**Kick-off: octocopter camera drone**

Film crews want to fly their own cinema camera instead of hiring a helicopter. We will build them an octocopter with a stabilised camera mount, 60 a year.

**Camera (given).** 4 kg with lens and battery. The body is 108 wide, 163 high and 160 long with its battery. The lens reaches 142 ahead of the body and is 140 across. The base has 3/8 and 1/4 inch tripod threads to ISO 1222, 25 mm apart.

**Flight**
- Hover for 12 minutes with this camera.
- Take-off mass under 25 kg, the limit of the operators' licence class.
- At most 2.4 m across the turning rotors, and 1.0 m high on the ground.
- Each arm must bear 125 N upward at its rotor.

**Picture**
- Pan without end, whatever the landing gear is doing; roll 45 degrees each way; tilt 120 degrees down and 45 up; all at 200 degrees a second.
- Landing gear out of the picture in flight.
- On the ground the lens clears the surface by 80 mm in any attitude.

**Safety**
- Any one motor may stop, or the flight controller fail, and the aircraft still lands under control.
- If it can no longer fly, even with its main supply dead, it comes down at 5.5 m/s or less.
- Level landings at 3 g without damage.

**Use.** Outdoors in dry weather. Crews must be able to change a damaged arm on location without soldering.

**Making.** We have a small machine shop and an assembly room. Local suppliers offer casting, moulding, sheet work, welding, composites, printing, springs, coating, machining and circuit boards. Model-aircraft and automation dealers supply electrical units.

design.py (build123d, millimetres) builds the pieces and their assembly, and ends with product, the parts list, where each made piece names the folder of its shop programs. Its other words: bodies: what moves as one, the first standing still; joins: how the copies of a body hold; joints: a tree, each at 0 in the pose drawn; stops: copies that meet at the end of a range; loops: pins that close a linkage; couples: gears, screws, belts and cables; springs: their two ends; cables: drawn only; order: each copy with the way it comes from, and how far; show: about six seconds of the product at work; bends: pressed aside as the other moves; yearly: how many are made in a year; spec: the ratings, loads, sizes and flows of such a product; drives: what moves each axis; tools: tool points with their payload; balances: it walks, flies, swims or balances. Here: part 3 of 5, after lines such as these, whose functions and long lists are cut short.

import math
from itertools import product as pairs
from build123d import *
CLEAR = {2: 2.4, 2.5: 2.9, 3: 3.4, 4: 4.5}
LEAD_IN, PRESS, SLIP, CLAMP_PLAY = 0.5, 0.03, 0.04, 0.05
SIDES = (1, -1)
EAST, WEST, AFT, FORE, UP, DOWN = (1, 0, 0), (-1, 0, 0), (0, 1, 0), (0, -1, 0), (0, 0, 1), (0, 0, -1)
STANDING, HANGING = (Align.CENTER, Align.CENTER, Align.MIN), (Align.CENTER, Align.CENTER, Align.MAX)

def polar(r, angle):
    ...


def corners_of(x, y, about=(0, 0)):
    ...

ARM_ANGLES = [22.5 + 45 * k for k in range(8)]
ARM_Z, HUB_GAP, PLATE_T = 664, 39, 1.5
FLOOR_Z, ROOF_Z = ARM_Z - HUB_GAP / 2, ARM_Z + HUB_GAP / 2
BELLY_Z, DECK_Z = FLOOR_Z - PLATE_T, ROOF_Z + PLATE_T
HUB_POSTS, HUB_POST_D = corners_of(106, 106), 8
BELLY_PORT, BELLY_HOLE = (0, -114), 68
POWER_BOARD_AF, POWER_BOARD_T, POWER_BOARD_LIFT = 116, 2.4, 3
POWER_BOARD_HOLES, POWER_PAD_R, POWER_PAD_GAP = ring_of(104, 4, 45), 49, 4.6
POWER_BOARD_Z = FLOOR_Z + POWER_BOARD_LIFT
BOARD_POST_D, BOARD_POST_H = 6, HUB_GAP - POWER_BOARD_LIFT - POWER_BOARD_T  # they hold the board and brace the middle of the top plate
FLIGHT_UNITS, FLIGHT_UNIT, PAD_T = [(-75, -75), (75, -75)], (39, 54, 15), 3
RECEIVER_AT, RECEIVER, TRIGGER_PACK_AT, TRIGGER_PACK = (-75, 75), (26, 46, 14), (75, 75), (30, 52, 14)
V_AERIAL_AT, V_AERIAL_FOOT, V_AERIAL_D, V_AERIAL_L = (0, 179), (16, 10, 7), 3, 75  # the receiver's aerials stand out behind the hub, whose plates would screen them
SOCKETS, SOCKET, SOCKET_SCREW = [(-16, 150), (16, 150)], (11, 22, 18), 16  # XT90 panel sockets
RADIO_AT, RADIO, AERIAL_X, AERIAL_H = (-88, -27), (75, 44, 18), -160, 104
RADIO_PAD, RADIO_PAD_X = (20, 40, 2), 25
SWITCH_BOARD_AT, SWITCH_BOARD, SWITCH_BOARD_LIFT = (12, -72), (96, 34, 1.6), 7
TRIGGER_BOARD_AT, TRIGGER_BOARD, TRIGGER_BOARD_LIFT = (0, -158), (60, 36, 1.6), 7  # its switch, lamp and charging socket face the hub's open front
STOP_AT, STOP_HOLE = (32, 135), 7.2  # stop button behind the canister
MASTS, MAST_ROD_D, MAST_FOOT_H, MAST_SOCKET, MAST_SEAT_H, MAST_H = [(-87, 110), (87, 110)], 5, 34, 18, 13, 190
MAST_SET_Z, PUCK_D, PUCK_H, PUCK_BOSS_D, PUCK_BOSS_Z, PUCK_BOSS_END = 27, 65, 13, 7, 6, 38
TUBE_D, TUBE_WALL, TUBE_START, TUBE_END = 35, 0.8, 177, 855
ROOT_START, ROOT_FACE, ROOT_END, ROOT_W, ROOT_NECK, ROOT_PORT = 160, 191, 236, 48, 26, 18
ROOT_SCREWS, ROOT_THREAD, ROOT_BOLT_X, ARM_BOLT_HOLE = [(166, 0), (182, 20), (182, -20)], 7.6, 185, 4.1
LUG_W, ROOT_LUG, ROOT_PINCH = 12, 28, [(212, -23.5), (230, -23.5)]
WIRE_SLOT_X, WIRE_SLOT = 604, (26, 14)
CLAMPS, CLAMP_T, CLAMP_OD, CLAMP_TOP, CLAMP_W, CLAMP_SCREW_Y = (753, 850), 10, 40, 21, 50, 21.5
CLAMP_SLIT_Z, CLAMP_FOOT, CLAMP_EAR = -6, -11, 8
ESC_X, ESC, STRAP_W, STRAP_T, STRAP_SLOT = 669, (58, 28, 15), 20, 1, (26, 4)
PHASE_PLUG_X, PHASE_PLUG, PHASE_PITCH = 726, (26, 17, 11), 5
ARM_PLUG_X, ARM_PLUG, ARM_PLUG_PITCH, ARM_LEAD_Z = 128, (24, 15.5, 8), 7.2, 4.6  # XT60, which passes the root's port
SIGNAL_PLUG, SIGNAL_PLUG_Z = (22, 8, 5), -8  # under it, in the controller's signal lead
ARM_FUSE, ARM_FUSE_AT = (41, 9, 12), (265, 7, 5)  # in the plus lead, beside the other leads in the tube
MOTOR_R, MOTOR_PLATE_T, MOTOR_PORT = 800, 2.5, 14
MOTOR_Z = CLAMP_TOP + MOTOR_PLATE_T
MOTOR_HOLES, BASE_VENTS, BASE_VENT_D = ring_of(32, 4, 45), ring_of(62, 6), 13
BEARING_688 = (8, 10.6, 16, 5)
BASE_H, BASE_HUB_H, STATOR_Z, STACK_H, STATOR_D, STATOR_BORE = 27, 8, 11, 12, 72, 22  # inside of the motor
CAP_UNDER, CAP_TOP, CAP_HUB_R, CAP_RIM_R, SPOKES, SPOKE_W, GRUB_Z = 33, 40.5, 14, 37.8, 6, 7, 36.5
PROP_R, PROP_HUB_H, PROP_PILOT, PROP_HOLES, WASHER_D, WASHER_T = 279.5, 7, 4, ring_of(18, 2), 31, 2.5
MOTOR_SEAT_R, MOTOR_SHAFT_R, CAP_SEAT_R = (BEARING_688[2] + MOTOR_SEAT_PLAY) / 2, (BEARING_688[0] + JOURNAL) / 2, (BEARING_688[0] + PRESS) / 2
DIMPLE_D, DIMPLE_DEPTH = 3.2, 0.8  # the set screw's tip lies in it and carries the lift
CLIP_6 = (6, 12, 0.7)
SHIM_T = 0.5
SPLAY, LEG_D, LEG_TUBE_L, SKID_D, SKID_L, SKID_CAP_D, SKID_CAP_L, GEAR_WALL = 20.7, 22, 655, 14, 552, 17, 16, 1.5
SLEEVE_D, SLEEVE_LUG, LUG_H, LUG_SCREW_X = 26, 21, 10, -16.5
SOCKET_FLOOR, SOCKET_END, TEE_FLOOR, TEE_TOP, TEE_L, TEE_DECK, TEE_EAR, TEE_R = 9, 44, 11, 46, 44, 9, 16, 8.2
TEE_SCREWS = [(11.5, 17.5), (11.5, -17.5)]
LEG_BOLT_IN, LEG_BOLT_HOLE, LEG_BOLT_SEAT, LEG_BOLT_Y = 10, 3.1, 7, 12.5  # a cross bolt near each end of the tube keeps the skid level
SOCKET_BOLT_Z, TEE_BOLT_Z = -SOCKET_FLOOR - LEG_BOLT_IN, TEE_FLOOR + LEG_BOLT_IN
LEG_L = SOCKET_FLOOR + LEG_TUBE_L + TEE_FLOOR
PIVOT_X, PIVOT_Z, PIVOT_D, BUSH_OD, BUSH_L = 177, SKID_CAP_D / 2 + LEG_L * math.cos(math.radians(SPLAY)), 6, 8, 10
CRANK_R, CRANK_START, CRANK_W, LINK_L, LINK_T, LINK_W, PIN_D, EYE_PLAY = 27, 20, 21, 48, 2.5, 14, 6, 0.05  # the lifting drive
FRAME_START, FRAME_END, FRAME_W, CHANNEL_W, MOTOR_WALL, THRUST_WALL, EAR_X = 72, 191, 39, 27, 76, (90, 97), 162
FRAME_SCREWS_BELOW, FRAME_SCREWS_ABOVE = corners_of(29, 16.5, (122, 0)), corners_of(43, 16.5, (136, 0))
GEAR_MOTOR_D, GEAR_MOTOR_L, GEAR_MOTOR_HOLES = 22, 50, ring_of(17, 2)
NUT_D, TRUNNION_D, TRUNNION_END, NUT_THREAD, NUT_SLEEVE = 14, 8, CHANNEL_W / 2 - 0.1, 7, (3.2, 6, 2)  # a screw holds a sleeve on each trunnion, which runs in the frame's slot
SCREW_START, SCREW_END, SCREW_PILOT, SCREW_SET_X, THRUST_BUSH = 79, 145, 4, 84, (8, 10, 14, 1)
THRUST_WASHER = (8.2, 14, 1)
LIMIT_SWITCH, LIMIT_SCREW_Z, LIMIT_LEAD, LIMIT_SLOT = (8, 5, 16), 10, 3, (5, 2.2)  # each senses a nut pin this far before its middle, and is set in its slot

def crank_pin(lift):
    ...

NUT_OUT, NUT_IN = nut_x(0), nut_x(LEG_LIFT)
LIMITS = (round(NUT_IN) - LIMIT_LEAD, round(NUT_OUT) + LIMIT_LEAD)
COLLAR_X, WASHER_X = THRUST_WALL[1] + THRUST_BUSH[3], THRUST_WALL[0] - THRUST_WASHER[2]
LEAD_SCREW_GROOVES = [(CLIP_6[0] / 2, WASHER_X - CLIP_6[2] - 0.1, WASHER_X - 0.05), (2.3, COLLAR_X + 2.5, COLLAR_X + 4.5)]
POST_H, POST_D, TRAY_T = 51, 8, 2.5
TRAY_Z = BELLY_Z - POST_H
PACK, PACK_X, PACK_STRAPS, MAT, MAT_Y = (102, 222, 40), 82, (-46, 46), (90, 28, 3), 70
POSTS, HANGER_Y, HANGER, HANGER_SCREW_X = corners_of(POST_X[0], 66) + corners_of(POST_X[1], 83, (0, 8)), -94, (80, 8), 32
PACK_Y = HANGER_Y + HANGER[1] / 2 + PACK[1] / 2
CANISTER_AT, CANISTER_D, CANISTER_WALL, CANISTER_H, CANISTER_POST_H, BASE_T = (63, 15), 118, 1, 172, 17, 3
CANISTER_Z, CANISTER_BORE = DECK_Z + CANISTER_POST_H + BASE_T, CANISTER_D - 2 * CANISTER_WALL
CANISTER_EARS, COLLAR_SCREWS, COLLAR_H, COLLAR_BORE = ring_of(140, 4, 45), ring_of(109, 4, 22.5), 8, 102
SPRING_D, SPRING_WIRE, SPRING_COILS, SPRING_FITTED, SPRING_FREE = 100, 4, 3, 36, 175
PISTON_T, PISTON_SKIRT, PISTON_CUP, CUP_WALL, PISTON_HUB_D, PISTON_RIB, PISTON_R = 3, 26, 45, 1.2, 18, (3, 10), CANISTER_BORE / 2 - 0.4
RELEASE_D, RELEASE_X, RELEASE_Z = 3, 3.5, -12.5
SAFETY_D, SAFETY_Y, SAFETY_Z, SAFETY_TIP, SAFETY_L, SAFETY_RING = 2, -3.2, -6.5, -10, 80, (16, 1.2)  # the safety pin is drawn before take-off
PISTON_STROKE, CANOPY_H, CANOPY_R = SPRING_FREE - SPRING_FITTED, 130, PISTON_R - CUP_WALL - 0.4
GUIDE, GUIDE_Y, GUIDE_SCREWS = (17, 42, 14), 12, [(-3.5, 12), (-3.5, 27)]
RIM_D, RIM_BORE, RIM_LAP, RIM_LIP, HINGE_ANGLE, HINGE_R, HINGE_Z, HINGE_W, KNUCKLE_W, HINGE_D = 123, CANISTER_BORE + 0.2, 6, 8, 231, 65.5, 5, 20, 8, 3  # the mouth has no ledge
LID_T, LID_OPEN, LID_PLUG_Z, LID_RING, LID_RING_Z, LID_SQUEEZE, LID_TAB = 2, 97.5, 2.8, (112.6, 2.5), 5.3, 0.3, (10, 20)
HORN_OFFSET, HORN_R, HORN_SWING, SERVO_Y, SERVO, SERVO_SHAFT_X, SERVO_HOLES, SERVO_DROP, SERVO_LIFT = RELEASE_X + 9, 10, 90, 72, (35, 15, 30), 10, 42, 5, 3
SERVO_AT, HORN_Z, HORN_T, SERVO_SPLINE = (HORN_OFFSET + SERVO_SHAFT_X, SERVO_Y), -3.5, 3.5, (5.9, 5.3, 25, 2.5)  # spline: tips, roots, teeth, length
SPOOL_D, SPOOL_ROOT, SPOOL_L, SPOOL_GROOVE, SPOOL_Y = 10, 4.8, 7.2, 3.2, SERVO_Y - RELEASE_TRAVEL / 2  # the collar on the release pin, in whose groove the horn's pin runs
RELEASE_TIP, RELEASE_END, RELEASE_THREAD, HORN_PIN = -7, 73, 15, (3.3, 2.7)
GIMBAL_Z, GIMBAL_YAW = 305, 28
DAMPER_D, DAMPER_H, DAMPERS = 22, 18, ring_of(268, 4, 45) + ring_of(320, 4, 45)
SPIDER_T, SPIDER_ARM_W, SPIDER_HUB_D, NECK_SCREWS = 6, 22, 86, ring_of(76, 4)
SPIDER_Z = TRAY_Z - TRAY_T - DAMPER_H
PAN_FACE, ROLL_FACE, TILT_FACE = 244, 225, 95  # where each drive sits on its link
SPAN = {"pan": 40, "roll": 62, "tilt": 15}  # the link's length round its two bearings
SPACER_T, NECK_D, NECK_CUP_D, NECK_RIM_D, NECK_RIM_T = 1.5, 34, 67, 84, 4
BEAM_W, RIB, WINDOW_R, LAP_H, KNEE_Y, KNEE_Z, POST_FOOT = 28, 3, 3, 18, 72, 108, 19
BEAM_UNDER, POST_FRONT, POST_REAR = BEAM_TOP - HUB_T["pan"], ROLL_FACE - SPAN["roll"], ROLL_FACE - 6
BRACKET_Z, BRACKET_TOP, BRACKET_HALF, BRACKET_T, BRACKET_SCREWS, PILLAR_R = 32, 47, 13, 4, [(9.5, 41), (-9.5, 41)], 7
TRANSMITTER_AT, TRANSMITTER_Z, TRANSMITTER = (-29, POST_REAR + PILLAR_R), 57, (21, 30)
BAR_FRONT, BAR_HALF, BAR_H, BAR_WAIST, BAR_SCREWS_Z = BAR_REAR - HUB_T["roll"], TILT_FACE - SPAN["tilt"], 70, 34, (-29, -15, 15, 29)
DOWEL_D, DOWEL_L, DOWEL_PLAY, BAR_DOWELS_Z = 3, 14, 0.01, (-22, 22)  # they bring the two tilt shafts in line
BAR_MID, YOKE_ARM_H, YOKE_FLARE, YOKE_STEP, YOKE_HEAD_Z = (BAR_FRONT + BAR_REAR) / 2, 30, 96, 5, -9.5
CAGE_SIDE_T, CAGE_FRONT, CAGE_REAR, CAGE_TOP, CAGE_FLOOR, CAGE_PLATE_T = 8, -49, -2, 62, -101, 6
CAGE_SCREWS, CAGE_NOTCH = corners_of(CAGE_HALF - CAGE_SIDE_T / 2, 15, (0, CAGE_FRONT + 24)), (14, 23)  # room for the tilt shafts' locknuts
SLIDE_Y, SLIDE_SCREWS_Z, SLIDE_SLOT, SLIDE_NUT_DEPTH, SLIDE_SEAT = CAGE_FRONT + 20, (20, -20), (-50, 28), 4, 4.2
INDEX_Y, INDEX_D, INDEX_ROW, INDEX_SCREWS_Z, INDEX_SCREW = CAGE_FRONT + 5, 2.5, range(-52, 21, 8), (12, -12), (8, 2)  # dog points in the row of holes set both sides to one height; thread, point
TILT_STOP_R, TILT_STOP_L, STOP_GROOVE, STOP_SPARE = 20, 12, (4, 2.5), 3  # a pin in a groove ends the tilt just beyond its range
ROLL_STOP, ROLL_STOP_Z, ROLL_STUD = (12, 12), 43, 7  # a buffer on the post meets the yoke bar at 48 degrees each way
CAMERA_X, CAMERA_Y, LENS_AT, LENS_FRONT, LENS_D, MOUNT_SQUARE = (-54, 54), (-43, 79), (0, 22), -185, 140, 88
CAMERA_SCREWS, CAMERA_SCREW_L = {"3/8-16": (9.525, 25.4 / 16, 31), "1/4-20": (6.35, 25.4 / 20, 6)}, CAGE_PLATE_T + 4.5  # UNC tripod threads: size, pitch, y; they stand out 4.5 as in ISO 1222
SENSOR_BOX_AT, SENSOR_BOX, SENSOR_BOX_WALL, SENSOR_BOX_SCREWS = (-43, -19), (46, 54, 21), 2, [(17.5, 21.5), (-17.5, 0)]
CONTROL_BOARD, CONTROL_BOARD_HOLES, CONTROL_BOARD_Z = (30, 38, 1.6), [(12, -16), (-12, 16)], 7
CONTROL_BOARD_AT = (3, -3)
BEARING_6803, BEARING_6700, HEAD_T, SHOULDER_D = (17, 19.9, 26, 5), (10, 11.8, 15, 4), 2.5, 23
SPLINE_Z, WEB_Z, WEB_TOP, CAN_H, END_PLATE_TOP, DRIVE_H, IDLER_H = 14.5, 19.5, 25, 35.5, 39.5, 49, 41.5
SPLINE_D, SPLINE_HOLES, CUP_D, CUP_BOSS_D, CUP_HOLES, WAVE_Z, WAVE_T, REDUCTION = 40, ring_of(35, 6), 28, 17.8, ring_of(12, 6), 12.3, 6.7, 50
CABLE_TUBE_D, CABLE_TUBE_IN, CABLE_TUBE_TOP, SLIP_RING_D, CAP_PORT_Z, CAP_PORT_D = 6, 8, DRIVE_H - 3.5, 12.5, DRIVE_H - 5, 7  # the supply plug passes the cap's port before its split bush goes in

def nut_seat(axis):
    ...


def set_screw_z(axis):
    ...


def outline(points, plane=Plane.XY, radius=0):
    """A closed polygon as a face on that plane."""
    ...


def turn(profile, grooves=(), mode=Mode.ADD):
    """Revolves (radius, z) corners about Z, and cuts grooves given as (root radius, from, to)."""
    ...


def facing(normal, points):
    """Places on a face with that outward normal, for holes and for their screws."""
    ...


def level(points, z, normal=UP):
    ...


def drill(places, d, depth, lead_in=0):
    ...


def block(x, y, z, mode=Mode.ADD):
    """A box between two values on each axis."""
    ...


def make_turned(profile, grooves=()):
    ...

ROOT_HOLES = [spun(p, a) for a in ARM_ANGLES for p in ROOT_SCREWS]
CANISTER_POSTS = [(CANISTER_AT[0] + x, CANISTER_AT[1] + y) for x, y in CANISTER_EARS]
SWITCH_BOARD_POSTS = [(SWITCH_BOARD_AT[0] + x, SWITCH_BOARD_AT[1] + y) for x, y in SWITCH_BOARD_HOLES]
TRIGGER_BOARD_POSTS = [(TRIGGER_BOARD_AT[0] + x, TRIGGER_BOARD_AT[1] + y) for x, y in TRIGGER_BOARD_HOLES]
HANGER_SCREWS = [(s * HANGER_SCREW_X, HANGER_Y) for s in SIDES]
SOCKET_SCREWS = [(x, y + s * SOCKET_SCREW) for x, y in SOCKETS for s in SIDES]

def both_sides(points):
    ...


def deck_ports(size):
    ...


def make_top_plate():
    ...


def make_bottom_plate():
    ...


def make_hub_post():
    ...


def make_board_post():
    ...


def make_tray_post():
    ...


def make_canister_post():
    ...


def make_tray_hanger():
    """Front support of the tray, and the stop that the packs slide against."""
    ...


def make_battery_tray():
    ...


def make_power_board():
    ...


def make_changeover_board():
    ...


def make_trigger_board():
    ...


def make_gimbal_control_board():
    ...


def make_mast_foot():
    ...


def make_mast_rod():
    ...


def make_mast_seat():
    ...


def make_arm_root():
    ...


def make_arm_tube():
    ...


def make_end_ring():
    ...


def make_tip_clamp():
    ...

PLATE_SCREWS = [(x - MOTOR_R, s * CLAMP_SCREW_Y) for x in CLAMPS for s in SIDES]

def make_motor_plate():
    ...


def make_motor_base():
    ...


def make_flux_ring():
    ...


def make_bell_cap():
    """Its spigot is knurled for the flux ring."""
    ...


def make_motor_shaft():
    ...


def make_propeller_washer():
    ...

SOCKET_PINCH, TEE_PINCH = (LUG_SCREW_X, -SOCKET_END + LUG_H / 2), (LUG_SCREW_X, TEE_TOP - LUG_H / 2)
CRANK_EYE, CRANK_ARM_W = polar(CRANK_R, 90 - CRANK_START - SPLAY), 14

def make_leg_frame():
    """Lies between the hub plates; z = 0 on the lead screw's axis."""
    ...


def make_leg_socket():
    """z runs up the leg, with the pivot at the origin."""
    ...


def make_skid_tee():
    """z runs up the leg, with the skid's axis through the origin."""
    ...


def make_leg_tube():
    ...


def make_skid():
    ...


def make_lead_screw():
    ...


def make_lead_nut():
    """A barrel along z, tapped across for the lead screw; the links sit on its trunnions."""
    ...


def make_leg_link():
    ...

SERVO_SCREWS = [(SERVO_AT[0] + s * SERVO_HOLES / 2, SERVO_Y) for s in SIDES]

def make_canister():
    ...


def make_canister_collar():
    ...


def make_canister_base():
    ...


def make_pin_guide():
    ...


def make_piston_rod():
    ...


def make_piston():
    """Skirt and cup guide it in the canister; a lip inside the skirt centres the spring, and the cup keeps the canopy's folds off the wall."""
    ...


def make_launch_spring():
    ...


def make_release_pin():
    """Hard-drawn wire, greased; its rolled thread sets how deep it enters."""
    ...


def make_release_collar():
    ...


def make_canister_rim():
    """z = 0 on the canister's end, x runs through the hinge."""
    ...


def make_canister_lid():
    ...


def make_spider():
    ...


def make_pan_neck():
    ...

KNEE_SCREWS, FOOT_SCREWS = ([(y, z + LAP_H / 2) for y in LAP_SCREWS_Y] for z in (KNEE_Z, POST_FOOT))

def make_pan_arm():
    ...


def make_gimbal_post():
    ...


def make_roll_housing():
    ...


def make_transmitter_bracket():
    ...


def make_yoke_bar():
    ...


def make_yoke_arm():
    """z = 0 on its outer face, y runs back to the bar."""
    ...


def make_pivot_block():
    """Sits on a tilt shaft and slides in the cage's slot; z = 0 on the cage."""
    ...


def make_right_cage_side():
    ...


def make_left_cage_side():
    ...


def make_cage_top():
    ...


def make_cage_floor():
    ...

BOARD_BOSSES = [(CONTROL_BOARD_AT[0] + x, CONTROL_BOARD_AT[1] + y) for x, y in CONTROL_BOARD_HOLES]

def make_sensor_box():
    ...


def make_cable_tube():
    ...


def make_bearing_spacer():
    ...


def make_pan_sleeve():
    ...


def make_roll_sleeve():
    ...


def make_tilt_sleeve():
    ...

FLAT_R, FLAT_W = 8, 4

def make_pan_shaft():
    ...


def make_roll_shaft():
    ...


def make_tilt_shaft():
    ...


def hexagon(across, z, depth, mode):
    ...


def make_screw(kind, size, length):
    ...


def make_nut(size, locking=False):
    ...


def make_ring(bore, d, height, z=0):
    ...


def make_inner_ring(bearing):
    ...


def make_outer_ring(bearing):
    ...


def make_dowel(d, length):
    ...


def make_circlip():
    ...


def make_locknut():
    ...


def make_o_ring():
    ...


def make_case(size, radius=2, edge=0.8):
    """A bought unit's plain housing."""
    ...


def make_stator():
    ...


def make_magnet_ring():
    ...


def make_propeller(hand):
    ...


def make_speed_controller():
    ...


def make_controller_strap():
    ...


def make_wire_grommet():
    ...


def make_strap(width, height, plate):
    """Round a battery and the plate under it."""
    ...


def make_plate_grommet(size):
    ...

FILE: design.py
def make_pack_socket():
    with BuildPart() as socket:
        with BuildSketch(Plane.XY.offset(-PLATE_T)):
            RectangleRounded(*SOCKET[:2], 2)
        extrude(amount=SOCKET[2] + PLATE_T)
        with BuildSketch():
            RectangleRounded(SOCKET[0] + 3, 2 * SOCKET_SCREW + 7, 3)
        extrude(amount=4)
        block((-4, 4), (-9.5, 9.5), (-PLATE_T, 8), Mode.SUBTRACT)
        drill(level([(0, s * SOCKET_SCREW) for s in SIDES], 4), 2.5, 4)
    return socket.part


def make_pack_plug():
    with BuildPart() as plug:
        with BuildSketch(Plane.XY.offset(-PLATE_T)):
            RectangleRounded(*SOCKET[:2], 2)
        extrude(amount=-18)
        block((-4, 4), (-9.5, 9.5), (-PLATE_T, 8))
    return plug.part


def make_stop_button():
    return make_turned([(0, -14), (4.75, -14), (4.75, -PLATE_T), (3.5, -PLATE_T), (3.5, 3), (2, 3), (2, 8), (0, 8)])


def make_aerial_socket():
    """SMA socket and plug, along x out of the radio."""
    with BuildPart() as socket:
        with BuildSketch(Plane.YZ):
            Circle(3.2)
        extrude(amount=AERIAL_X + 4 - RADIO_AT[0] + RADIO[0] / 2)
        with BuildSketch(Plane.YZ.offset(-3)):
            RegularPolygon(4.6, 6)
        extrude(amount=-9)
    return socket.part


def make_aerial():
    return make_turned([(0, -5), (4, -5, 1), (4, 20), (3.2, AERIAL_H - 5, 1.5), (0, AERIAL_H - 5)])


def make_receiver_aerial():
    """Two plastic tubes hold the ends of the coaxial leads square to each other."""
    with BuildPart() as aerial:
        Box(*V_AERIAL_FOOT, align=STANDING)
        with Locations(*[p for s in SIDES for p in facing((s, 1, 0), [(0, 0, V_AERIAL_FOOT[2] / 2)])]):
            Cylinder(V_AERIAL_D / 2, V_AERIAL_L, align=STANDING)
    return aerial.part


def make_satellite_receiver():
    with BuildPart() as puck:
        with BuildSketch(Plane.XZ):
            with BuildLine():
                Polyline((0, PUCK_H), (0, 0), (PUCK_D / 2 - 8, 0))
                Spline((PUCK_D / 2 - 8, 0), (PUCK_D / 2, 5.5), (PUCK_D / 2 - 9, PUCK_H - 2), (0, PUCK_H), tangents=((1, 0), (-1, 0)))
            make_face()
        revolve(axis=Axis.Z)
        with Locations(*facing(EAST, [(PUCK_BOSS_END, 0, PUCK_BOSS_Z)])):
            Cylinder(PUCK_BOSS_D / 2, 12, align=HANGING)
    return puck.part


def make_skid_cap():
    grip = 0.97 * SKID_D / 2
    return make_turned([(grip, 2 - SKID_CAP_L), (SKID_CAP_D / 2, 2 - SKID_CAP_L, LEAD_IN), (SKID_CAP_D / 2, 2, 1.5), (0, 2), (0, 0), (grip, 0)])


def make_gear_motor():
    with BuildPart() as motor:
        r = GEAR_MOTOR_D / 2
        turn([(0, -GEAR_MOTOR_L), (r, -GEAR_MOTOR_L, 1), (r, 0), (THRUST_BUSH[1] / 2 - 0.03, 0), (THRUST_BUSH[1] / 2 - 0.03, 2), (1.55, 2), (1.55, -4), (0, -4)])
        drill(level(GEAR_MOTOR_HOLES, 0), 2, 5)
    return motor.part


def make_gear_motor_shaft():
    with BuildPart() as shaft:
        turn([(0, -3.9), (1.5, -3.9), (1.5, 15, 0.3), (0, 15)])
        block((-2, -1), (-2, 2), (6, 15), Mode.SUBTRACT)
    return shaft.part


def make_thrust_bush():
    bore, d, flange, thick = THRUST_BUSH
    return make_turned([(bore / 2, -6), (d / 2, -6, 0.3), (d / 2, 0), (flange / 2, 0), (flange / 2, thick), (bore / 2, thick)])


def make_limit_switch():
    with BuildPart() as switch:
        block((-LIMIT_SWITCH[0] / 2, LIMIT_SWITCH[0] / 2), (0, LIMIT_SWITCH[1]), (LIMIT_SCREW_Z + 3 - LIMIT_SWITCH[2], LIMIT_SCREW_Z + 3))
        with BuildSketch(Plane.XZ):
            with Locations((0, LIMIT_SCREW_Z)):
                SlotOverall(*LIMIT_SLOT)
        extrude(amount=-LIMIT_SWITCH[1], mode=Mode.SUBTRACT)
    return switch.part


def make_servo():
    with BuildPart() as servo:
        block((-SERVO[0] / 2, SERVO[0] / 2), (-SERVO[1] / 2, SERVO[1] / 2), (-SERVO_DROP, SERVO[2] - SERVO_DROP))
        fillet(servo.edges().filter_by(Axis.Z), 1.5)
        block((-SERVO_HOLES / 2 - 3, SERVO_HOLES / 2 + 3), (-SERVO[1] / 2, SERVO[1] / 2), (0, 2))
        drill(level([(s * SERVO_HOLES / 2, 0) for s in SIDES], 2), CLEAR[3], 2)
        drill(level([(-SERVO_SHAFT_X, 0)], -SERVO_DROP, DOWN), 5.9, 5)
    return servo.part

def servo_spline():
    tips, roots, teeth, _ = SERVO_SPLINE
    return outline([polar((roots if k % 2 else tips) / 2, k * 180 / teeth) for k in range(2 * teeth)], Plane.XY.offset(HORN_Z))


def make_servo_output():
    with BuildPart() as output:
        turn([(0, HORN_Z), (2.9, HORN_Z), (2.9, SERVO_LIFT - 0.1), (0, SERVO_LIFT - 0.1)])
        extrude(servo_spline(), -SERVO_SPLINE[3])
        drill(level([(0, 0)], HORN_Z - SERVO_SPLINE[3], DOWN), 2, 6)
    return output.part


def make_servo_horn():
    with BuildPart() as horn:
        with BuildSketch(Plane.XY.offset(HORN_Z)):
            Circle(4.5)
            with Locations((HORN_R / 2, 0)):
                SlotCenterToCenter(HORN_R, 7)
        extrude(amount=-HORN_T)
        extrude(servo_spline(), -SERVO_SPLINE[3], mode=Mode.SUBTRACT)
        drill(level([(0, 0)], HORN_Z), CLEAR[2], HORN_T)
        drill(level([(HORN_R, 0)], HORN_Z), 3, HORN_T)
    return horn.part


def make_horn_pin():
    """Screwed in from below as far as its plain shank."""
    threaded, shank = HORN_PIN
    with BuildPart() as pin:
        turn([(0, -shank), (1.5, -shank, 0.2), (1.5, threaded, 0.3), (0, threaded)])
        block((-2, 2), (-0.2, 0.2), (-shank, 0.8 - shank), Mode.SUBTRACT)
    return pin.part


def make_safety_pin():
    """Along x, with its pull ring."""
    ring, wire = SAFETY_RING
    with BuildPart() as pin:
        with Locations(Plane.YZ):
            add(make_dowel(SAFETY_D, SAFETY_L))
        with Locations((SAFETY_L + ring / 2 - wire, 0, 0)):
            Torus(ring / 2, wire / 2)
    return pin.part


def make_canopy():
    return make_turned([(0, 0), (CANOPY_R, 0, 3), (CANOPY_R, CANOPY_H, 8), (0, CANOPY_H)])


def make_damper():
    with BuildPart() as damper:
        with BuildSketch(Plane.XZ):
            with BuildLine():
                Polyline((DAMPER_D / 2 - 3.5, 0), (0, 0), (0, DAMPER_H), (DAMPER_D / 2 - 3.5, DAMPER_H))
                ThreePointArc((DAMPER_D / 2 - 3.5, DAMPER_H), (DAMPER_D / 2, DAMPER_H / 2), (DAMPER_D / 2 - 3.5, 0))
            make_face()
        revolve(axis=Axis.Z)
        drill(level([(0, 0)], DAMPER_H) + level([(0, 0)], 0, DOWN), 3, 7)
    return damper.part


def make_circular_spline():
    with BuildPart() as spline:
        turn([(CUP_D / 2 + 0.1, SPLINE_Z), (SPLINE_D / 2 - 0.01, SPLINE_Z), (SPLINE_D / 2 - 0.01, WEB_Z), (CUP_D / 2 + 0.1, WEB_Z)])
        drill(level(SPLINE_HOLES, WEB_Z), CLEAR[2.5], WEB_Z - SPLINE_Z)
    return spline.part


def make_flexspline():
    with BuildPart() as cup:
        bore, boss, r = CABLE_TUBE_D / 2 + 0.02, CUP_BOSS_D / 2, CUP_D / 2
        turn([(bore, 0), (boss, 0), (boss, 0.8), (r, 0.8), (r, WEB_Z - 0.5), (r - 0.5, WEB_Z - 0.5), (r - 0.5, 1.3), (boss, 1.3), (boss, 2), (bore, 2)])
        drill(level(CUP_HOLES, 2), CLEAR[3], 2)
    return cup.part


def make_slip_ring():
    r = SLIP_RING_D / 2 - 0.03
    return make_turned([(2.55, DRIVE_H - 1.5), (r, DRIVE_H - 1.5), (r, DRIVE_H), (7.5, DRIVE_H), (7.5, DRIVE_H + 15, 1), (0, DRIVE_H + 15), (0, DRIVE_H + 8), (2.55, DRIVE_H + 8)])


def make_slip_ring_rotor():
    return make_turned([(0, CABLE_TUBE_TOP - 5), (2.47, CABLE_TUBE_TOP - 5, 0.3), (2.47, DRIVE_H + 7.9), (0, DRIVE_H + 7.9)])


def make_cap_grommet():
    r, low = SLIP_RING_D / 2, DRIVE_H - 1.5
    return make_turned([(2, low - 0.8), (r + 0.5, low - 0.8), (r + 0.5, low), (r, low), (r, DRIVE_H), (r + 1.5, DRIVE_H), (r + 1.5, DRIVE_H + 1.5, 0.8), (2, DRIVE_H + 1.5)])


def make_port_grommet():
    r = CAP_PORT_D / 2 + 0.1
    return make_turned([(1.4, -5), (r, -5, 0.3), (r, 0), (r + 1, 0), (r + 1, 1.2, 0.5), (1.4, 1.2)])


def make_index_screw():
    threaded, point = INDEX_SCREW
    with BuildPart() as screw:
        turn([(0, -point), (INDEX_D / 2, -point, 0.2), (INDEX_D / 2, 0), (2, 0, 0.3), (2, threaded, 0.3), (0, threaded)])
        hexagon(2, threaded, -2.5, Mode.SUBTRACT)
    return screw.part


def make_roll_stop():
    d, height = ROLL_STOP
    return make_turned([(0, -ROLL_STUD), (2, -ROLL_STUD, 0.4), (2, 0), (d / 2, 0), (d / 2, height, 1), (0, height)])


def make_transmitter():
    with BuildPart() as transmitter:
        turn([(0, 0), (TRANSMITTER[0] / 2, 0, 1), (TRANSMITTER[0] / 2, TRANSMITTER[1], 1), (0, TRANSMITTER[1])])
        drill(level([(0, 0)], 0, DOWN), 3, 7)
    return transmitter.part


LENS_PLANE = Plane((LENS_AT[0], CAMERA_Y[0], LENS_AT[1]), x_dir=EAST, z_dir=FORE)
LENS_L, MOUNT_L = CAMERA_Y[0] - LENS_FRONT, 34
V_LOCK_Z, V_LOCK_H = 0, 30  # V-mount of the battery
PL_FLANGE = [(0, MOUNT_L), (0, MOUNT_L - 14), (27, MOUNT_L - 14), (27, MOUNT_L - 9), (34, MOUNT_L - 9), (34, MOUNT_L - 7), (27, MOUNT_L - 7), (27, MOUNT_L)]  # 54 throat, 68 x 2 flange
MOUNT_SPIGOT = [(0, 0), (0, -6), (33, -6), (33, -3), (30, -3), (30, 0)]


def v_lock():
    """The battery's dovetail, in plan."""
    y = CAMERA_Y[1]
    return outline([(-9, y), (-12, y - 4), (12, y - 4), (9, y)], Plane.XY.offset(V_LOCK_Z))


def make_camera():
    top, fan, spigot = CAGE_TOP - 0.5, CAMERA_Y[0] + 78, make_turned(MOUNT_SPIGOT)
    with BuildPart() as camera:
        block(CAMERA_X, CAMERA_Y, (CAGE_FLOOR, top))
        chamfer(camera.edges().filter_by(Axis.Y), 4)
        with BuildSketch(Plane.XY.offset(top)):
            with Locations((0, fan)):
                RectangleRounded(70, 56, 5)  # fan plate
        extrude(amount=-1.5, mode=Mode.SUBTRACT)
        with Locations(*[(x, fan, top - 1.5) for x in range(-27, 28, 9)]):
            Box(4, 44, 4, mode=Mode.SUBTRACT)
        with Locations(*[(x, CAMERA_Y[0], -68) for x in range(-12, 41, 8)]):
            Box(4, 6, 44, mode=Mode.SUBTRACT)  # air intake under the lens
        with BuildSketch(Plane.XZ.offset(-CAMERA_Y[0])):
            with Locations((-34, -62)):
                RectangleRounded(26, 62, 4)
        extrude(amount=2.5)
        with Locations(*facing(FORE, [(-34, CAMERA_Y[0] - 2.5, -58)])):
            Cylinder(6, 2, align=STANDING)  # record key
        for size, _, y in CAMERA_SCREWS.values():
            drill(level([(LENS_AT[0], y)], CAGE_FLOOR, DOWN), size, 9)
        extrude(v_lock(), V_LOCK_H, mode=Mode.SUBTRACT)
        with Locations(LENS_PLANE):
            add(spigot, mode=Mode.SUBTRACT)
    return camera.part


def make_camera_battery():
    with BuildPart() as battery:
        block((CAMERA_X[0] + 1, CAMERA_X[1] - 1), (CAMERA_Y[1], CAMERA_Y[1] + 38), (-28, CAGE_TOP - 4))
        fillet(battery.edges().filter_by(Axis.Z).group_by(Axis.Y)[-1], 6)
        extrude(v_lock(), V_LOCK_H)
    return battery.part


def make_lens_mount():
    """PL mount; z runs forward from the camera's face."""
    with BuildPart() as mount:
        with BuildSketch():
            with Locations((0, -4.5)):
                RectangleRounded(MOUNT_SQUARE + 8, MOUNT_SQUARE, 4)
        extrude(amount=5)
        turn([(0, 5), (37, 5), (37, 16), (44, 16, 2), (44, MOUNT_L - 4, 2), (36, MOUNT_L - 4), (36, MOUNT_L), (0, MOUNT_L)])
        with Locations((0, 0, 18)):
            with PolarLocations(45, 4, 35):
                Box(10, 12, 10, align=STANDING)  # wings of the locking ring
        drill(level(corners_of(40, 36, (0, -4.5)), 5), 8, 2.5)
        turn(MOUNT_SPIGOT)
        turn(PL_FLANGE, mode=Mode.SUBTRACT)
    return mount.part


def make_lens():
    r = LENS_D / 2
    with BuildPart() as lens:
        turn([(0, MOUNT_L), (44, MOUNT_L), (50, MOUNT_L + 10), (50, 56), (54, 56), (54, 64), (52, 64), (52, 80), (58, 86), (58, 92), (61, 92), (61, 102), (59, 102), (59, 116), (r, 124), (r, LENS_L, 1), (r - 3, LENS_L),
              (r - 3, LENS_L - 8), (31, LENS_L - 42), (31, LENS_L - 46), (24, LENS_L - 46), (24, LENS_L - 48.4), (25, LENS_L - 49), (25, LENS_L - 54), (0, LENS_L - 54)])
        turn(PL_FLANGE)
        for radius, low, high in ((54, 56, 64), (61, 92, 102)):  # iris and focus gears
            with Locations((0, 0, low)):
                with PolarLocations(radius, 48):
                    Box(2.4, 3, high - low, align=STANDING, mode=Mode.SUBTRACT)
    return lens.part


def make_lens_glass():
    with BuildPart() as glass:
        with BuildSketch(Plane.XZ):
            with BuildLine():
                Polyline((0, LENS_L - 43), (0, LENS_L - 54), (25, LENS_L - 54), (25, LENS_L - 49))
                RadiusArc((25, LENS_L - 49), (0, LENS_L - 43), -55)
            make_face()
        revolve(axis=Axis.Z)
    return glass.part


def make_camera_screw(size):
    with BuildPart() as screw:
        turn([(0, -CAMERA_SCREW_L), (size / 2, -CAMERA_SCREW_L, 0.8), (size / 2, 0), (size / 2 + 3.5, 0), (size / 2 + 3.5, 3.5, 0.8), (0, 3.5)])
        hexagon(4, 3.5, -2.5, Mode.SUBTRACT)
    return screw.part


# ---------------------------------------------------------------- places
ARMS = [Rot(0, 0, a) * Pos(0, 0, ARM_Z) for a in ARM_ANGLES]
MOTORS = [arm * Pos(MOTOR_R, 0, MOTOR_Z) for arm in ARMS]
HANDS = [-1, 1] * 4  # 1: anticlockwise seen from above
GEARS = [Pos(0, 0, ARM_Z), Rot(0, 0, 180) * Pos(0, 0, ARM_Z)]
LEGS = [gear * Pos(PIVOT_X, 0, PIVOT_Z - ARM_Z) * Rot(0, -SPLAY, 0) for gear in GEARS]
TEES = [leg * Pos(0, 0, -LEG_L) for leg in LEGS]
ALONG_Y = Rot(-90, 0, 0)
MOTOR_FACE = Plane((FRAME_START, 0, 0), x_dir=AFT, z_dir=EAST).location
SCREW_AXIS = Rot(0, 90, 0)
TRUNNIONS = [p for s in SIDES for p in facing((0, s, 0), [(NUT_OUT, s * TRUNNION_END, 0)])]
LEG_BOLTS_Z = (SOCKET_BOLT_Z, TEE_BOLT_Z - LEG_L)
LINK_SLOPE = math.degrees(math.atan2(crank_pin(0)[1] - ARM_Z, crank_pin(0)[0] - NUT_OUT))
LAUNCHER = Pos(*CANISTER_AT, CANISTER_Z)
RIM = LAUNCHER * Pos(0, 0, CANISTER_H) * Rot(0, 0, HINGE_ANGLE)
PIN_AXIS, HORN_ANGLE = LAUNCHER * Pos(RELEASE_X, 0, RELEASE_Z) * ALONG_Y, 180 + HORN_SWING / 2
HORN = LAUNCHER * Pos(HORN_OFFSET, SERVO_Y, 0) * Rot(0, 0, HORN_ANGLE)
GIMBAL = Pos(0, 0, GIMBAL_Z) * Rot(0, 0, GIMBAL_YAW)
AXES = ("pan", "roll", "tilt", "tilt")  # the last is the idler
SHAFTS = [GIMBAL * Plane(at, x_dir=x, z_dir=z).location for at, x, z in (((0, 0, PAN_FACE), WEST, UP), ((0, ROLL_FACE, 0), WEST, AFT), ((-TILT_FACE, 0, 0), UP, WEST), ((TILT_FACE, 0, 0), DOWN, EAST))]
SEATS = [Pos(0, 0, GIMBAL_Z + PAN_FACE) * Rot(0, 0, 90), *SHAFTS[1:]]
DRIVES = SEATS[:3]
BOX = GIMBAL * Pos(*SENSOR_BOX_AT, CAGE_FLOOR - CAGE_PLATE_T - SENSOR_BOX[2])
HOME = [Location()]
OUTPUT_BEARINGS = [seat * Pos(0, 0, z) for seat, axis in zip(SEATS, AXES) for z in (-HEAD_T - 5, -SPAN[axis])]
ROTOR_BEARINGS = [drive * Pos(0, 0, z) for drive in DRIVES for z in (WEB_TOP - 4, CAN_H)]
SET_SCREW_R = FLAT_R + 5


def each(frames, places, piece):
    return [frame * place * piece for frame in frames for place in places]


def at_heights(*heights):
    return [Pos(0, 0, z) for z in heights]


def on(points, z):
    return [Pos(x, y, z) for x, y in points]


if __name__ == "__main__":
    cap_screw, button, sunk, grub = (lambda size, length, kind=kind: make_screw(kind, size, length) for kind in ("ISO4762", "ISO7380", "ISO10642", "ISO4026"))
    assembly = Compound(children=[
        Pos(0, 0, BELLY_Z) * make_bottom_plate(),  # Bottom plate-1
        Pos(0, 0, ROOF_Z) * make_top_plate(),  # Top plate-1
        *each(HOME, on(HUB_POSTS, FLOOR_Z), make_hub_post()),  # Hub post
        *each(HOME, level(HUB_POSTS, BELLY_Z, DOWN) + level(HUB_POSTS, DECK_Z), button(4, 10)),  # Hub post screw
        *each(HOME, on(deck_ports("small"), ROOF_Z), make_plate_grommet("small")),  # Small grommet
        *each(HOME, on([BELLY_PORT], BELLY_Z) + on(deck_ports("large"), ROOF_Z), make_plate_grommet("large")),  # Large grommet
        *each(HOME, on(deck_ports("long"), ROOF_Z), make_plate_grommet("long")),  # Port edging
        Pos(0, 0, POWER_BOARD_Z) * make_power_board(),  # Power board-1
        *each(HOME, on(POWER_BOARD_HOLES, FLOOR_Z), make_ring(3.2, 6, POWER_BOARD_LIFT)),  # Power board spacer
        *each(HOME, level(POWER_BOARD_HOLES, BELLY_Z, DOWN), button(3, 16)),  # Power board screw
        *each(HOME, on(POWER_BOARD_HOLES, ROOF_Z - BOARD_POST_H), make_board_post()),  # Board post
        *each(HOME, level(POWER_BOARD_HOLES, DECK_Z), button(3, 8)),  # Board post screw
        *each(HOME, on(FLIGHT_UNITS, FLOOR_Z), make_case((*FLIGHT_UNIT[:2], PAD_T), edge=0)),  # Damping pad
        *each(HOME, on(FLIGHT_UNITS, FLOOR_Z + PAD_T), make_case(FLIGHT_UNIT)),  # Flight unit
        Pos(*RECEIVER_AT, FLOOR_Z) * make_case(RECEIVER),  # Control receiver-1
        Pos(*V_AERIAL_AT, FLOOR_Z) * make_receiver_aerial(),  # Receiver aerial-1
        Pos(*TRIGGER_PACK_AT, FLOOR_Z) * make_case(TRIGGER_PACK),  # Trigger battery-1
        Pos(*TRIGGER_PACK_AT, FLOOR_Z) * make_strap(TRIGGER_PACK[0], TRIGGER_PACK[2], PLATE_T),  # Trigger battery strap-1
        *each(HOME, on(SOCKETS, FLOOR_Z), make_pack_socket()),  # Pack socket
        *each(HOME, on(SOCKETS, FLOOR_Z), make_pack_plug()),  # Pack plug
        *each(HOME, level(SOCKET_SCREWS, BELLY_Z, DOWN), button(2.5, 6)),  # Socket screw
        Pos(*SWITCH_BOARD_AT, DECK_Z + SWITCH_BOARD_LIFT) * make_changeover_board(),  # Changeover board-1
        *each(HOME, on(SWITCH_BOARD_POSTS, DECK_Z), make_ring(3.2, 6, SWITCH_BOARD_LIFT)),  # Changeover board spacer
        *each(HOME, level(SWITCH_BOARD_POSTS, DECK_Z + SWITCH_BOARD_LIFT + SWITCH_BOARD[2]), button(3, 16)),  # Changeover board screw
        *each(HOME, level(SWITCH_BOARD_POSTS, ROOF_Z, DOWN), make_nut(3, locking=True)),  # Changeover board nut
        Pos(*TRIGGER_BOARD_AT, FLOOR_Z + TRIGGER_BOARD_LIFT) * make_trigger_board(),  # Trigger board-1
        *each(HOME, on(TRIGGER_BOARD_POSTS, FLOOR_Z), make_ring(3.2, 6, TRIGGER_BOARD_LIFT)),  # Trigger board spacer
        *each(HOME, level(TRIGGER_BOARD_POSTS, FLOOR_Z + TRIGGER_BOARD_LIFT + TRIGGER_BOARD[2]), button(3, 16)),  # Trigger board screw
        *each(HOME, level(TRIGGER_BOARD_POSTS, BELLY_Z, DOWN), make_nut(3, locking=True)),  # Trigger board nut
        *each(HOME, on([(RADIO_AT[0] + s * RADIO_PAD_X, RADIO_AT[1]) for s in SIDES], DECK_Z), make_case(RADIO_PAD, edge=0)),  # Radio pad
        Pos(*RADIO_AT, DECK_Z + RADIO_PAD[2]) * make_case(RADIO),  # Telemetry radio-1
        Pos(RADIO_AT[0] - RADIO[0] / 2, RADIO_AT[1], DECK_Z + 12) * make_aerial_socket(),  # Aerial socket-1
        Pos(AERIAL_X, RADIO_AT[1], DECK_Z + 12) * make_aerial(),  # Aerial-1
        Pos(*STOP_AT, DECK_Z) * make_stop_button(),  # Stop button-1
        Pos(*STOP_AT, DECK_Z) * make_ring(7, 11, 2),  # Stop button nut-1
        *each(HOME, on(MASTS, DECK_Z), make_mast_foot()),  # Mast foot
        *each(HOME, level(MASTS, ROOF_Z, DOWN), button(4, 10)),  # Mast screw
        *each(HOME, facing(AFT, [(x, y + MAST_ROD_D / 2 + 4, DECK_Z + MAST_SET_Z) for x, y in MASTS]), grub(3, 4)),  # Mast set screw
        *each(HOME, on(MASTS, DECK_Z + MAST_FOOT_H - MAST_SOCKET), make_mast_rod()),  # Mast rod
        *each(HOME, on(MASTS, DECK_Z + MAST_H - MAST_SEAT_H), make_mast_seat()),  # Mast seat
        *each(HOME, on(MASTS, DECK_Z + MAST_H), make_satellite_receiver()),  # Satellite receiver

        *each(ARMS, HOME, make_arm_root()),  # Arm root
        *each(HOME, level(ROOT_HOLES, BELLY_Z, DOWN) + level(ROOT_HOLES, DECK_Z), button(4, 8)),  # Root screw
        *each(ARMS, facing(AFT, [(x, LUG_W / 2, z) for x, z in ROOT_PINCH]), cap_screw(3, 12)),  # Root pinch screw
        *each(ARMS, facing(AFT, [(ROOT_BOLT_X, ROOT_W / 2, 0)]), cap_screw(4, 55)),  # Arm bolt
        *each(ARMS, facing(FORE, [(ROOT_BOLT_X, -ROOT_W / 2, 0)]), make_nut(4, locking=True)),  # Arm nut
        *each(ARMS, HOME, make_arm_tube()),  # Arm tube
        *each(ARMS, facing(EAST, [(TUBE_END, 0, 0)]), make_end_ring()),  # End ring
        *each(ARMS, [Pos(WIRE_SLOT_X, 0, 0)], make_wire_grommet()),  # Wire grommet
        *each(ARMS, [Pos(ESC_X, 0, TUBE_D / 2)], make_speed_controller()),  # Speed controller
        *each(ARMS, [Pos(ESC_X, 0, 0)], make_controller_strap()),  # Controller strap
        *each(ARMS, [Pos(PHASE_PLUG_X, 0, TUBE_D / 2)], make_case(PHASE_PLUG)),  # Phase plug
        *each(ARMS, [Pos(ARM_PLUG_X, 0, ARM_LEAD_Z - ARM_PLUG[2] / 2)], make_case(ARM_PLUG)),  # Arm plug
        *each(ARMS, [Pos(ARM_PLUG_X, 0, SIGNAL_PLUG_Z - SIGNAL_PLUG[2] / 2)], make_case(SIGNAL_PLUG, 1, 0.5)),  # Signal plug
        *each(ARMS, [Pos(ARM_FUSE_AT[0], ARM_FUSE_AT[1], ARM_FUSE_AT[2] - ARM_FUSE[2] / 2)], make_case(ARM_FUSE, 1, 0.5)),  # Arm fuse
        *each(ARMS, [Pos(x, 0, 0) for x in CLAMPS], make_tip_clamp()),  # Tip clamp
        *each(ARMS, level([(x, -CLAMP_SCREW_Y) for x in CLAMPS], CLAMP_FOOT, DOWN), cap_screw(3, 12)),  # Clamp screw
        *each(MOTORS, at_heights(-MOTOR_PLATE_T), make_motor_plate()),  # Motor plate
        *each(MOTORS, level(PLATE_SCREWS, 0), cap_screw(3, 8)),  # Motor plate screw
        *each(MOTORS, level(MOTOR_HOLES, -MOTOR_PLATE_T, DOWN), button(4, 10)),  # Motor screw
        *each(MOTORS, HOME, make_motor_base()),  # Motor base
        *each(MOTORS, HOME, make_stator()),  # Stator
        *each(MOTORS, at_heights(0, BASE_H - 5), make_outer_ring(BEARING_688)),  # Motor bearing outer
        *each(MOTORS, at_heights(0, BASE_H - 5), make_inner_ring(BEARING_688)),  # Motor bearing inner
        *each(MOTORS, HOME, make_motor_shaft()),  # Motor shaft
        *each(MOTORS, at_heights(-SHIM_T), make_ring(8.1, 10.5, SHIM_T)),  # Motor shim
        *each(MOTORS, at_heights(-SHIM_T - CLIP_6[2]), make_circlip()),  # Motor circlip
        *each(MOTORS, HOME, make_bell_cap()),  # Bell cap
        *each(MOTORS, facing(AFT, [(0, CAP_SEAT_R - DIMPLE_DEPTH + 8, GRUB_Z)]), grub(3, 8)),  # Bell set screw
        *each(MOTORS, HOME, make_flux_ring()),  # Flux ring
        *each(MOTORS, HOME, make_magnet_ring()),  # Magnet ring
        *each(MOTORS[0::2], at_heights(CAP_TOP), make_propeller(HANDS[0])),  # Clockwise propeller
        *each(MOTORS[1::2], at_heights(CAP_TOP), make_propeller(HANDS[1])),  # Anticlockwise propeller
        *each(MOTORS, at_heights(CAP_TOP + PROP_HUB_H), make_propeller_washer()),  # Propeller washer
        *each(MOTORS, level(PROP_HOLES, CAP_TOP + PROP_HUB_H + WASHER_T), button(3, 16)),  # Propeller screw

        *each(GEARS, HOME, make_leg_frame()),  # Leg frame
        *each(HOME, level(both_sides(FRAME_SCREWS_BELOW), BELLY_Z, DOWN) + level(both_sides(FRAME_SCREWS_ABOVE), DECK_Z), button(3, 8)),  # Leg frame screw
        *each(GEARS, [MOTOR_FACE], make_gear_motor()),  # Leg motor
        *each(GEARS, [SCREW_AXIS * Pos(0, 0, FRAME_START)], make_gear_motor_shaft()),  # Leg motor shaft
        *each(GEARS, facing(EAST, [(MOTOR_WALL, y, z) for y, z in GEAR_MOTOR_HOLES]), cap_screw(2, 8)),  # Leg motor screw
        *each(GEARS, [SCREW_AXIS * Pos(0, 0, THRUST_WALL[1])], make_thrust_bush()),  # Thrust bush
        *each(GEARS, [SCREW_AXIS], make_ring(*THRUST_WASHER, WASHER_X)),  # Thrust washer
        *each(GEARS, [SCREW_AXIS], make_lead_screw()),  # Lead screw
        *each(GEARS, [SCREW_AXIS * Pos(0, 0, LEAD_SCREW_GROOVES[0][1] + 0.05)], make_circlip()),  # Lead screw circlip
        *each(GEARS, facing(UP, [(SCREW_SET_X, 0, 4)]), grub(3, 3)),  # Lead screw set screw
        *each(GEARS, [Pos(NUT_OUT, 0, 0) * ALONG_Y], make_lead_nut()),  # Lead nut
        *each(GEARS, TRUNNIONS, make_ring(*NUT_SLEEVE)),  # Nut sleeve
        *each(GEARS, [end * Pos(0, 0, NUT_SLEEVE[2]) for end in TRUNNIONS], cap_screw(3, 8)),  # Nut pin
        *each(GEARS, [Pos(NUT_OUT, s * (CRANK_W + CHANNEL_W) / 4 + LINK_T / 2, 0) * Rot(90, 0, LINK_SLOPE) for s in SIDES], make_leg_link()),  # Leg link
        *each(LEGS, facing(AFT, [(CRANK_EYE[0], -13, CRANK_EYE[1])]), make_dowel(PIN_D, 26)),  # Crank pin
        *each(LEGS, facing(AFT, [(0, -20, 0)]), make_dowel(PIVOT_D, 40)),  # Leg pivot
        *each(LEGS, facing(AFT, [(0, SLEEVE_D / 2 - BUSH_L, 0), (0, -SLEEVE_D / 2, 0)]), make_ring(PIVOT_D + SLIP, BUSH_OD, BUSH_L)),  # Pivot bush
        *each(GEARS, [Pos(x, FRAME_W / 2, 0) for x in LIMITS], make_limit_switch()),  # Limit switch
        *each(GEARS, facing(AFT, [(x, FRAME_W / 2 + LIMIT_SWITCH[1], LIMIT_SCREW_Z) for x in LIMITS]), cap_screw(2, 10)),  # Limit switch screw
        *each(LEGS, HOME, make_leg_socket()),  # Leg socket
        *each(LEGS, facing(AFT, [(SOCKET_PINCH[0], LUG_W / 2, SOCKET_PINCH[1]), (TEE_PINCH[0], LUG_W / 2, TEE_PINCH[1] - LEG_L)]), cap_screw(3, 12)),  # Leg pinch screw
        *each(TEES, at_heights(TEE_FLOOR), make_leg_tube()),  # Leg tube
        *each(LEGS, facing(AFT, [(0, LEG_BOLT_Y, z) for z in LEG_BOLTS_Z]), cap_screw(3, 30)),  # Leg bolt
        *each(LEGS, facing(FORE, [(0, -LEG_BOLT_Y, z) for z in LEG_BOLTS_Z]), make_nut(3, locking=True)),  # Leg nut
        *each(TEES, HOME, make_skid_tee()),  # Skid tee
        *each(TEES, level(TEE_SCREWS, TEE_DECK), cap_screw(3, 14)),  # Skid pinch screw
        *each(TEES, facing(AFT, [(0, -SKID_L / 2, 0)]), make_skid()),  # Skid
        *each(TEES, [p for s in SIDES for p in facing((0, s, 0), [(0, s * SKID_L / 2, 0)])], make_skid_cap()),  # Skid cap

        *each(HOME, on(POSTS, TRAY_Z), make_tray_post()),  # Tray post
        Pos(0, HANGER_Y, TRAY_Z) * make_tray_hanger(),  # Tray hanger-1
        Pos(0, 0, TRAY_Z) * make_battery_tray(),  # Battery tray-1
        *each(HOME, level(POSTS + HANGER_SCREWS, FLOOR_Z) + level(POSTS + HANGER_SCREWS, TRAY_Z - TRAY_T, DOWN), button(3, 10)),  # Tray screw
        *each(HOME, on(corners_of(PACK_X, MAT_Y), TRAY_Z), make_case(MAT, 4, 0)),  # Pack mat
        *each(HOME, on([(s * PACK_X, PACK_Y) for s in SIDES], TRAY_Z + MAT[2]), make_case(PACK, 4, 3)),  # Flight pack
        *each(HOME, on([(s * PACK_X, y) for s in SIDES for y in PACK_STRAPS], TRAY_Z), make_strap(PACK[0], MAT[2] + PACK[2], TRAY_T)),  # Pack strap

        *each(HOME, on(CANISTER_POSTS, DECK_Z), make_canister_post()),  # Canister post
        *each(HOME, level(CANISTER_POSTS, ROOF_Z, DOWN) + level(CANISTER_POSTS, CANISTER_Z), button(3, 8)),  # Canister screw
        LAUNCHER * make_canister_base(),  # Canister base-1

        LAUNCHER * make_canister_collar(),  # Canister collar-1
        *each([LAUNCHER], level(COLLAR_SCREWS, -BASE_T, DOWN) + level(GUIDE_SCREWS, 0), button(3, 8)),  # Launcher screw
        LAUNCHER * make_canister(),  # Canister-1
        LAUNCHER * make_pin_guide(),  # Pin guide-1
        LAUNCHER * make_launch_spring(),  # Launch spring-1
        LAUNCHER * make_piston_rod(),  # Piston rod-1
        LAUNCHER * Pos(0, 0, SPRING_FITTED) * make_piston(),  # Piston-1
        LAUNCHER * Pos(0, 0, SPRING_FITTED + PISTON_T) * sunk(4, 20),  # Piston screw-1
        LAUNCHER * Pos(0, 0, SPRING_FITTED + PISTON_T) * make_canopy(),  # Canopy-1
        LAUNCHER * Pos(SAFETY_TIP, SAFETY_Y, SAFETY_Z) * make_safety_pin(),  # Safety pin-1
        PIN_AXIS * make_release_pin(),  # Release pin-1
        PIN_AXIS * Pos(0, 0, SPOOL_Y) * make_release_collar(),  # Release collar-1
        PIN_AXIS * Pos(0, 0, SPOOL_Y + SPOOL_L / 2) * make_nut(3),  # Release nut-1
        LAUNCHER * Pos(*SERVO_AT, SERVO_LIFT) * make_servo(),  # Release servo-1
        HORN * make_servo_output(),  # Release servo output-1
        HORN * make_servo_horn(),  # Servo horn-1
        HORN * Pos(HORN_R, 0, HORN_Z - HORN_T) * make_horn_pin(),  # Horn pin-1
        HORN * Pos(0, 0, HORN_Z - HORN_T) * Rot(180, 0, 0) * cap_screw(2, 6),  # Horn screw-1
        *each([LAUNCHER], on(SERVO_SCREWS, 0), make_ring(3.2, 6, SERVO_LIFT)),  # Servo spacer
        *each([LAUNCHER], level(SERVO_SCREWS, SERVO_LIFT + 2), button(3, 8)),  # Servo screw
        RIM * make_canister_rim(),  # Canister rim-1
        RIM * make_canister_lid(),  # Canister lid-1
        RIM * Pos(0, 0, LID_RING_Z) * make_o_ring(),  # Lid ring-1
        RIM * Pos(HINGE_R, -HINGE_W / 2, HINGE_Z) * ALONG_Y * make_dowel(HINGE_D, HINGE_W),  # Lid pin-1

        *each(HOME, on(DAMPERS, SPIDER_Z), make_damper()),  # Damper
        *each(HOME, level(DAMPERS, TRAY_Z), sunk(3, 8)),  # Upper damper screw
        *each(HOME, level(DAMPERS, SPIDER_Z - SPIDER_T, DOWN), button(3, 12)),  # Lower damper screw
        Pos(0, 0, SPIDER_Z) * make_spider(),  # Spider-1
        SEATS[0] * make_pan_neck(),  # Pan neck-1
        *each(HOME, level(NECK_SCREWS, SPIDER_Z + NECK_RIM_T), button(3, 10)),  # Neck screw
        GIMBAL * make_pan_arm(),  # Pan arm-1
        GIMBAL * make_gimbal_post(),  # Gimbal post-1
        GIMBAL * make_roll_housing(),  # Roll housing-1
        *each([GIMBAL], facing(WEST, [(5 - BEAM_W / 2, y, z) for y, z in KNEE_SCREWS + FOOT_SCREWS]), cap_screw(4, 20)),  # Lap screw
        GIMBAL * make_transmitter_bracket(),  # Transmitter bracket-1
        *each([GIMBAL], facing(AFT, [(x, POST_REAR + BRACKET_T, z) for x, z in BRACKET_SCREWS]), button(3, 10)),  # Bracket screw
        GIMBAL * Pos(*TRANSMITTER_AT, TRANSMITTER_Z) * make_transmitter(),  # Video transmitter-1
        GIMBAL * Pos(*TRANSMITTER_AT, BRACKET_Z) * Rot(180, 0, 0) * button(3, 30),  # Transmitter screw-1
        GIMBAL * make_yoke_bar(),  # Yoke bar-1
        *each(SEATS[2:], HOME, make_yoke_arm()),  # Yoke arm
        *each(SEATS[2:], level([(z, BAR_MID) for z in BAR_SCREWS_Z], YOKE_HEAD_Z), cap_screw(4, 14)),  # Yoke screw
        *each(SEATS[2:], on([(z, BAR_MID) for z in BAR_DOWELS_Z], -SPAN["tilt"] - DOWEL_L / 2), make_dowel(DOWEL_D, DOWEL_L)),  # Yoke dowel
        GIMBAL * facing(FORE, [(0, POST_FRONT, ROLL_STOP_Z)])[0] * make_roll_stop(),  # Roll stop-1
        *each(SEATS[2:], at_heights(nut_seat("tilt")), make_pivot_block()),  # Pivot block
        SEATS[2] * Pos(0, -TILT_STOP_R, nut_seat("tilt")) * make_dowel(DOWEL_D, TILT_STOP_L),  # Tilt stop-1
        *each(SEATS[2:], on([(z, INDEX_Y) for z in INDEX_SCREWS_Z], nut_seat("tilt")), make_index_screw()),  # Index screw
        *each(SEATS[2:], level([(z, SLIDE_Y) for z in SLIDE_SCREWS_Z], -SPAN["tilt"] - SPACER_T - SLIDE_SEAT), cap_screw(4, 12)),  # Slide screw
        *each(SEATS[2:], [Pos(z, SLIDE_Y, nut_seat("tilt") - CAGE_SIDE_T + SLIDE_NUT_DEPTH) * Rot(180, 0, 0) for z in SLIDE_SCREWS_Z], make_nut(4)),  # Slide nut
        GIMBAL * make_left_cage_side(),  # Left cage side-1
        GIMBAL * make_right_cage_side(),  # Right cage side-1
        GIMBAL * Pos(0, 0, CAGE_TOP) * make_cage_top(),  # Cage top-1
        GIMBAL * Pos(0, 0, CAGE_FLOOR) * make_cage_floor(),  # Cage floor-1
        *each([GIMBAL], level(CAGE_SCREWS, CAGE_TOP + CAGE_PLATE_T) + level(CAGE_SCREWS, CAGE_FLOOR - CAGE_PLATE_T, DOWN), sunk(3, 12)),  # Cage screw
        BOX * make_sensor_box(),  # Sensor box-1
        BOX * Pos(*CONTROL_BOARD_AT, CONTROL_BOARD_Z) * make_gimbal_control_board(),  # Gimbal control board-1
        *each([BOX], level(BOARD_BOSSES, CONTROL_BOARD_Z + CONTROL_BOARD[2]), make_screw("TAPPING", 2.2, 6.5)),  # Control board screw
        *each([BOX], level(SENSOR_BOX_SCREWS, SENSOR_BOX[2] - 7, DOWN), cap_screw(3, 12)),  # Sensor box screw
        GIMBAL * make_camera(),  # Camera-1
        GIMBAL * make_camera_battery(),  # Camera battery-1
        GIMBAL * LENS_PLANE.location * make_lens_mount(),  # Lens mount-1
        GIMBAL * LENS_PLANE.location * make_lens(),  # Lens-1
        GIMBAL * LENS_PLANE.location * make_lens_glass(),  # Lens glass-1
        *each([GIMBAL], level([(LENS_AT[0], CAMERA_SCREWS["3/8-16"][2])], CAGE_FLOOR - CAGE_PLATE_T, DOWN), make_camera_screw(CAMERA_SCREWS["3/8-16"][0])),  # Large camera screw
        *each([GIMBAL], level([(LENS_AT[0], CAMERA_SCREWS["1/4-20"][2])], CAGE_FLOOR - CAGE_PLATE_T, DOWN), make_camera_screw(CAMERA_SCREWS["1/4-20"][0])),  # Small camera screw

        *each(OUTPUT_BEARINGS, HOME, make_outer_ring(BEARING_6803)),  # Output bearing outer
        *each(OUTPUT_BEARINGS, HOME, make_inner_ring(BEARING_6803)),  # Output bearing inner
        SHAFTS[0] * make_pan_shaft(),  # Pan shaft-1
        SHAFTS[1] * make_roll_shaft(),  # Roll shaft-1
        *each(SHAFTS[2:], HOME, make_tilt_shaft()),  # Tilt shaft
        SHAFTS[0] * Pos(0, 0, BEARING_6803[3] - SPAN["pan"]) * make_pan_sleeve(),  # Pan sleeve-1
        SHAFTS[1] * Pos(0, 0, BEARING_6803[3] - SPAN["roll"]) * make_roll_sleeve(),  # Roll sleeve-1
        *each(SHAFTS[2:], at_heights(BEARING_6803[3] - SPAN["tilt"]), make_tilt_sleeve()),  # Tilt sleeve
        *each([shaft * Pos(0, 0, -SPAN[axis] - SPACER_T) for shaft, axis in zip(SHAFTS, AXES)], HOME, make_bearing_spacer()),  # Bearing spacer
        *each([shaft * Pos(0, 0, nut_seat(axis)) for shaft, axis in zip(SHAFTS, AXES)], [Rot(180, 0, 0)], make_locknut()),  # Locknut
        *each([shaft * Pos(0, SET_SCREW_R, set_screw_z(axis)) for shaft, axis in zip(SHAFTS, AXES)], [ALONG_Y], grub(4, 5)),  # Hub set screw
        *each(SHAFTS[:3], at_heights(-CABLE_TUBE_IN), make_cable_tube()),  # Cable tube
        *each(SHAFTS[:3], HOME, make_flexspline()),  # Flexspline
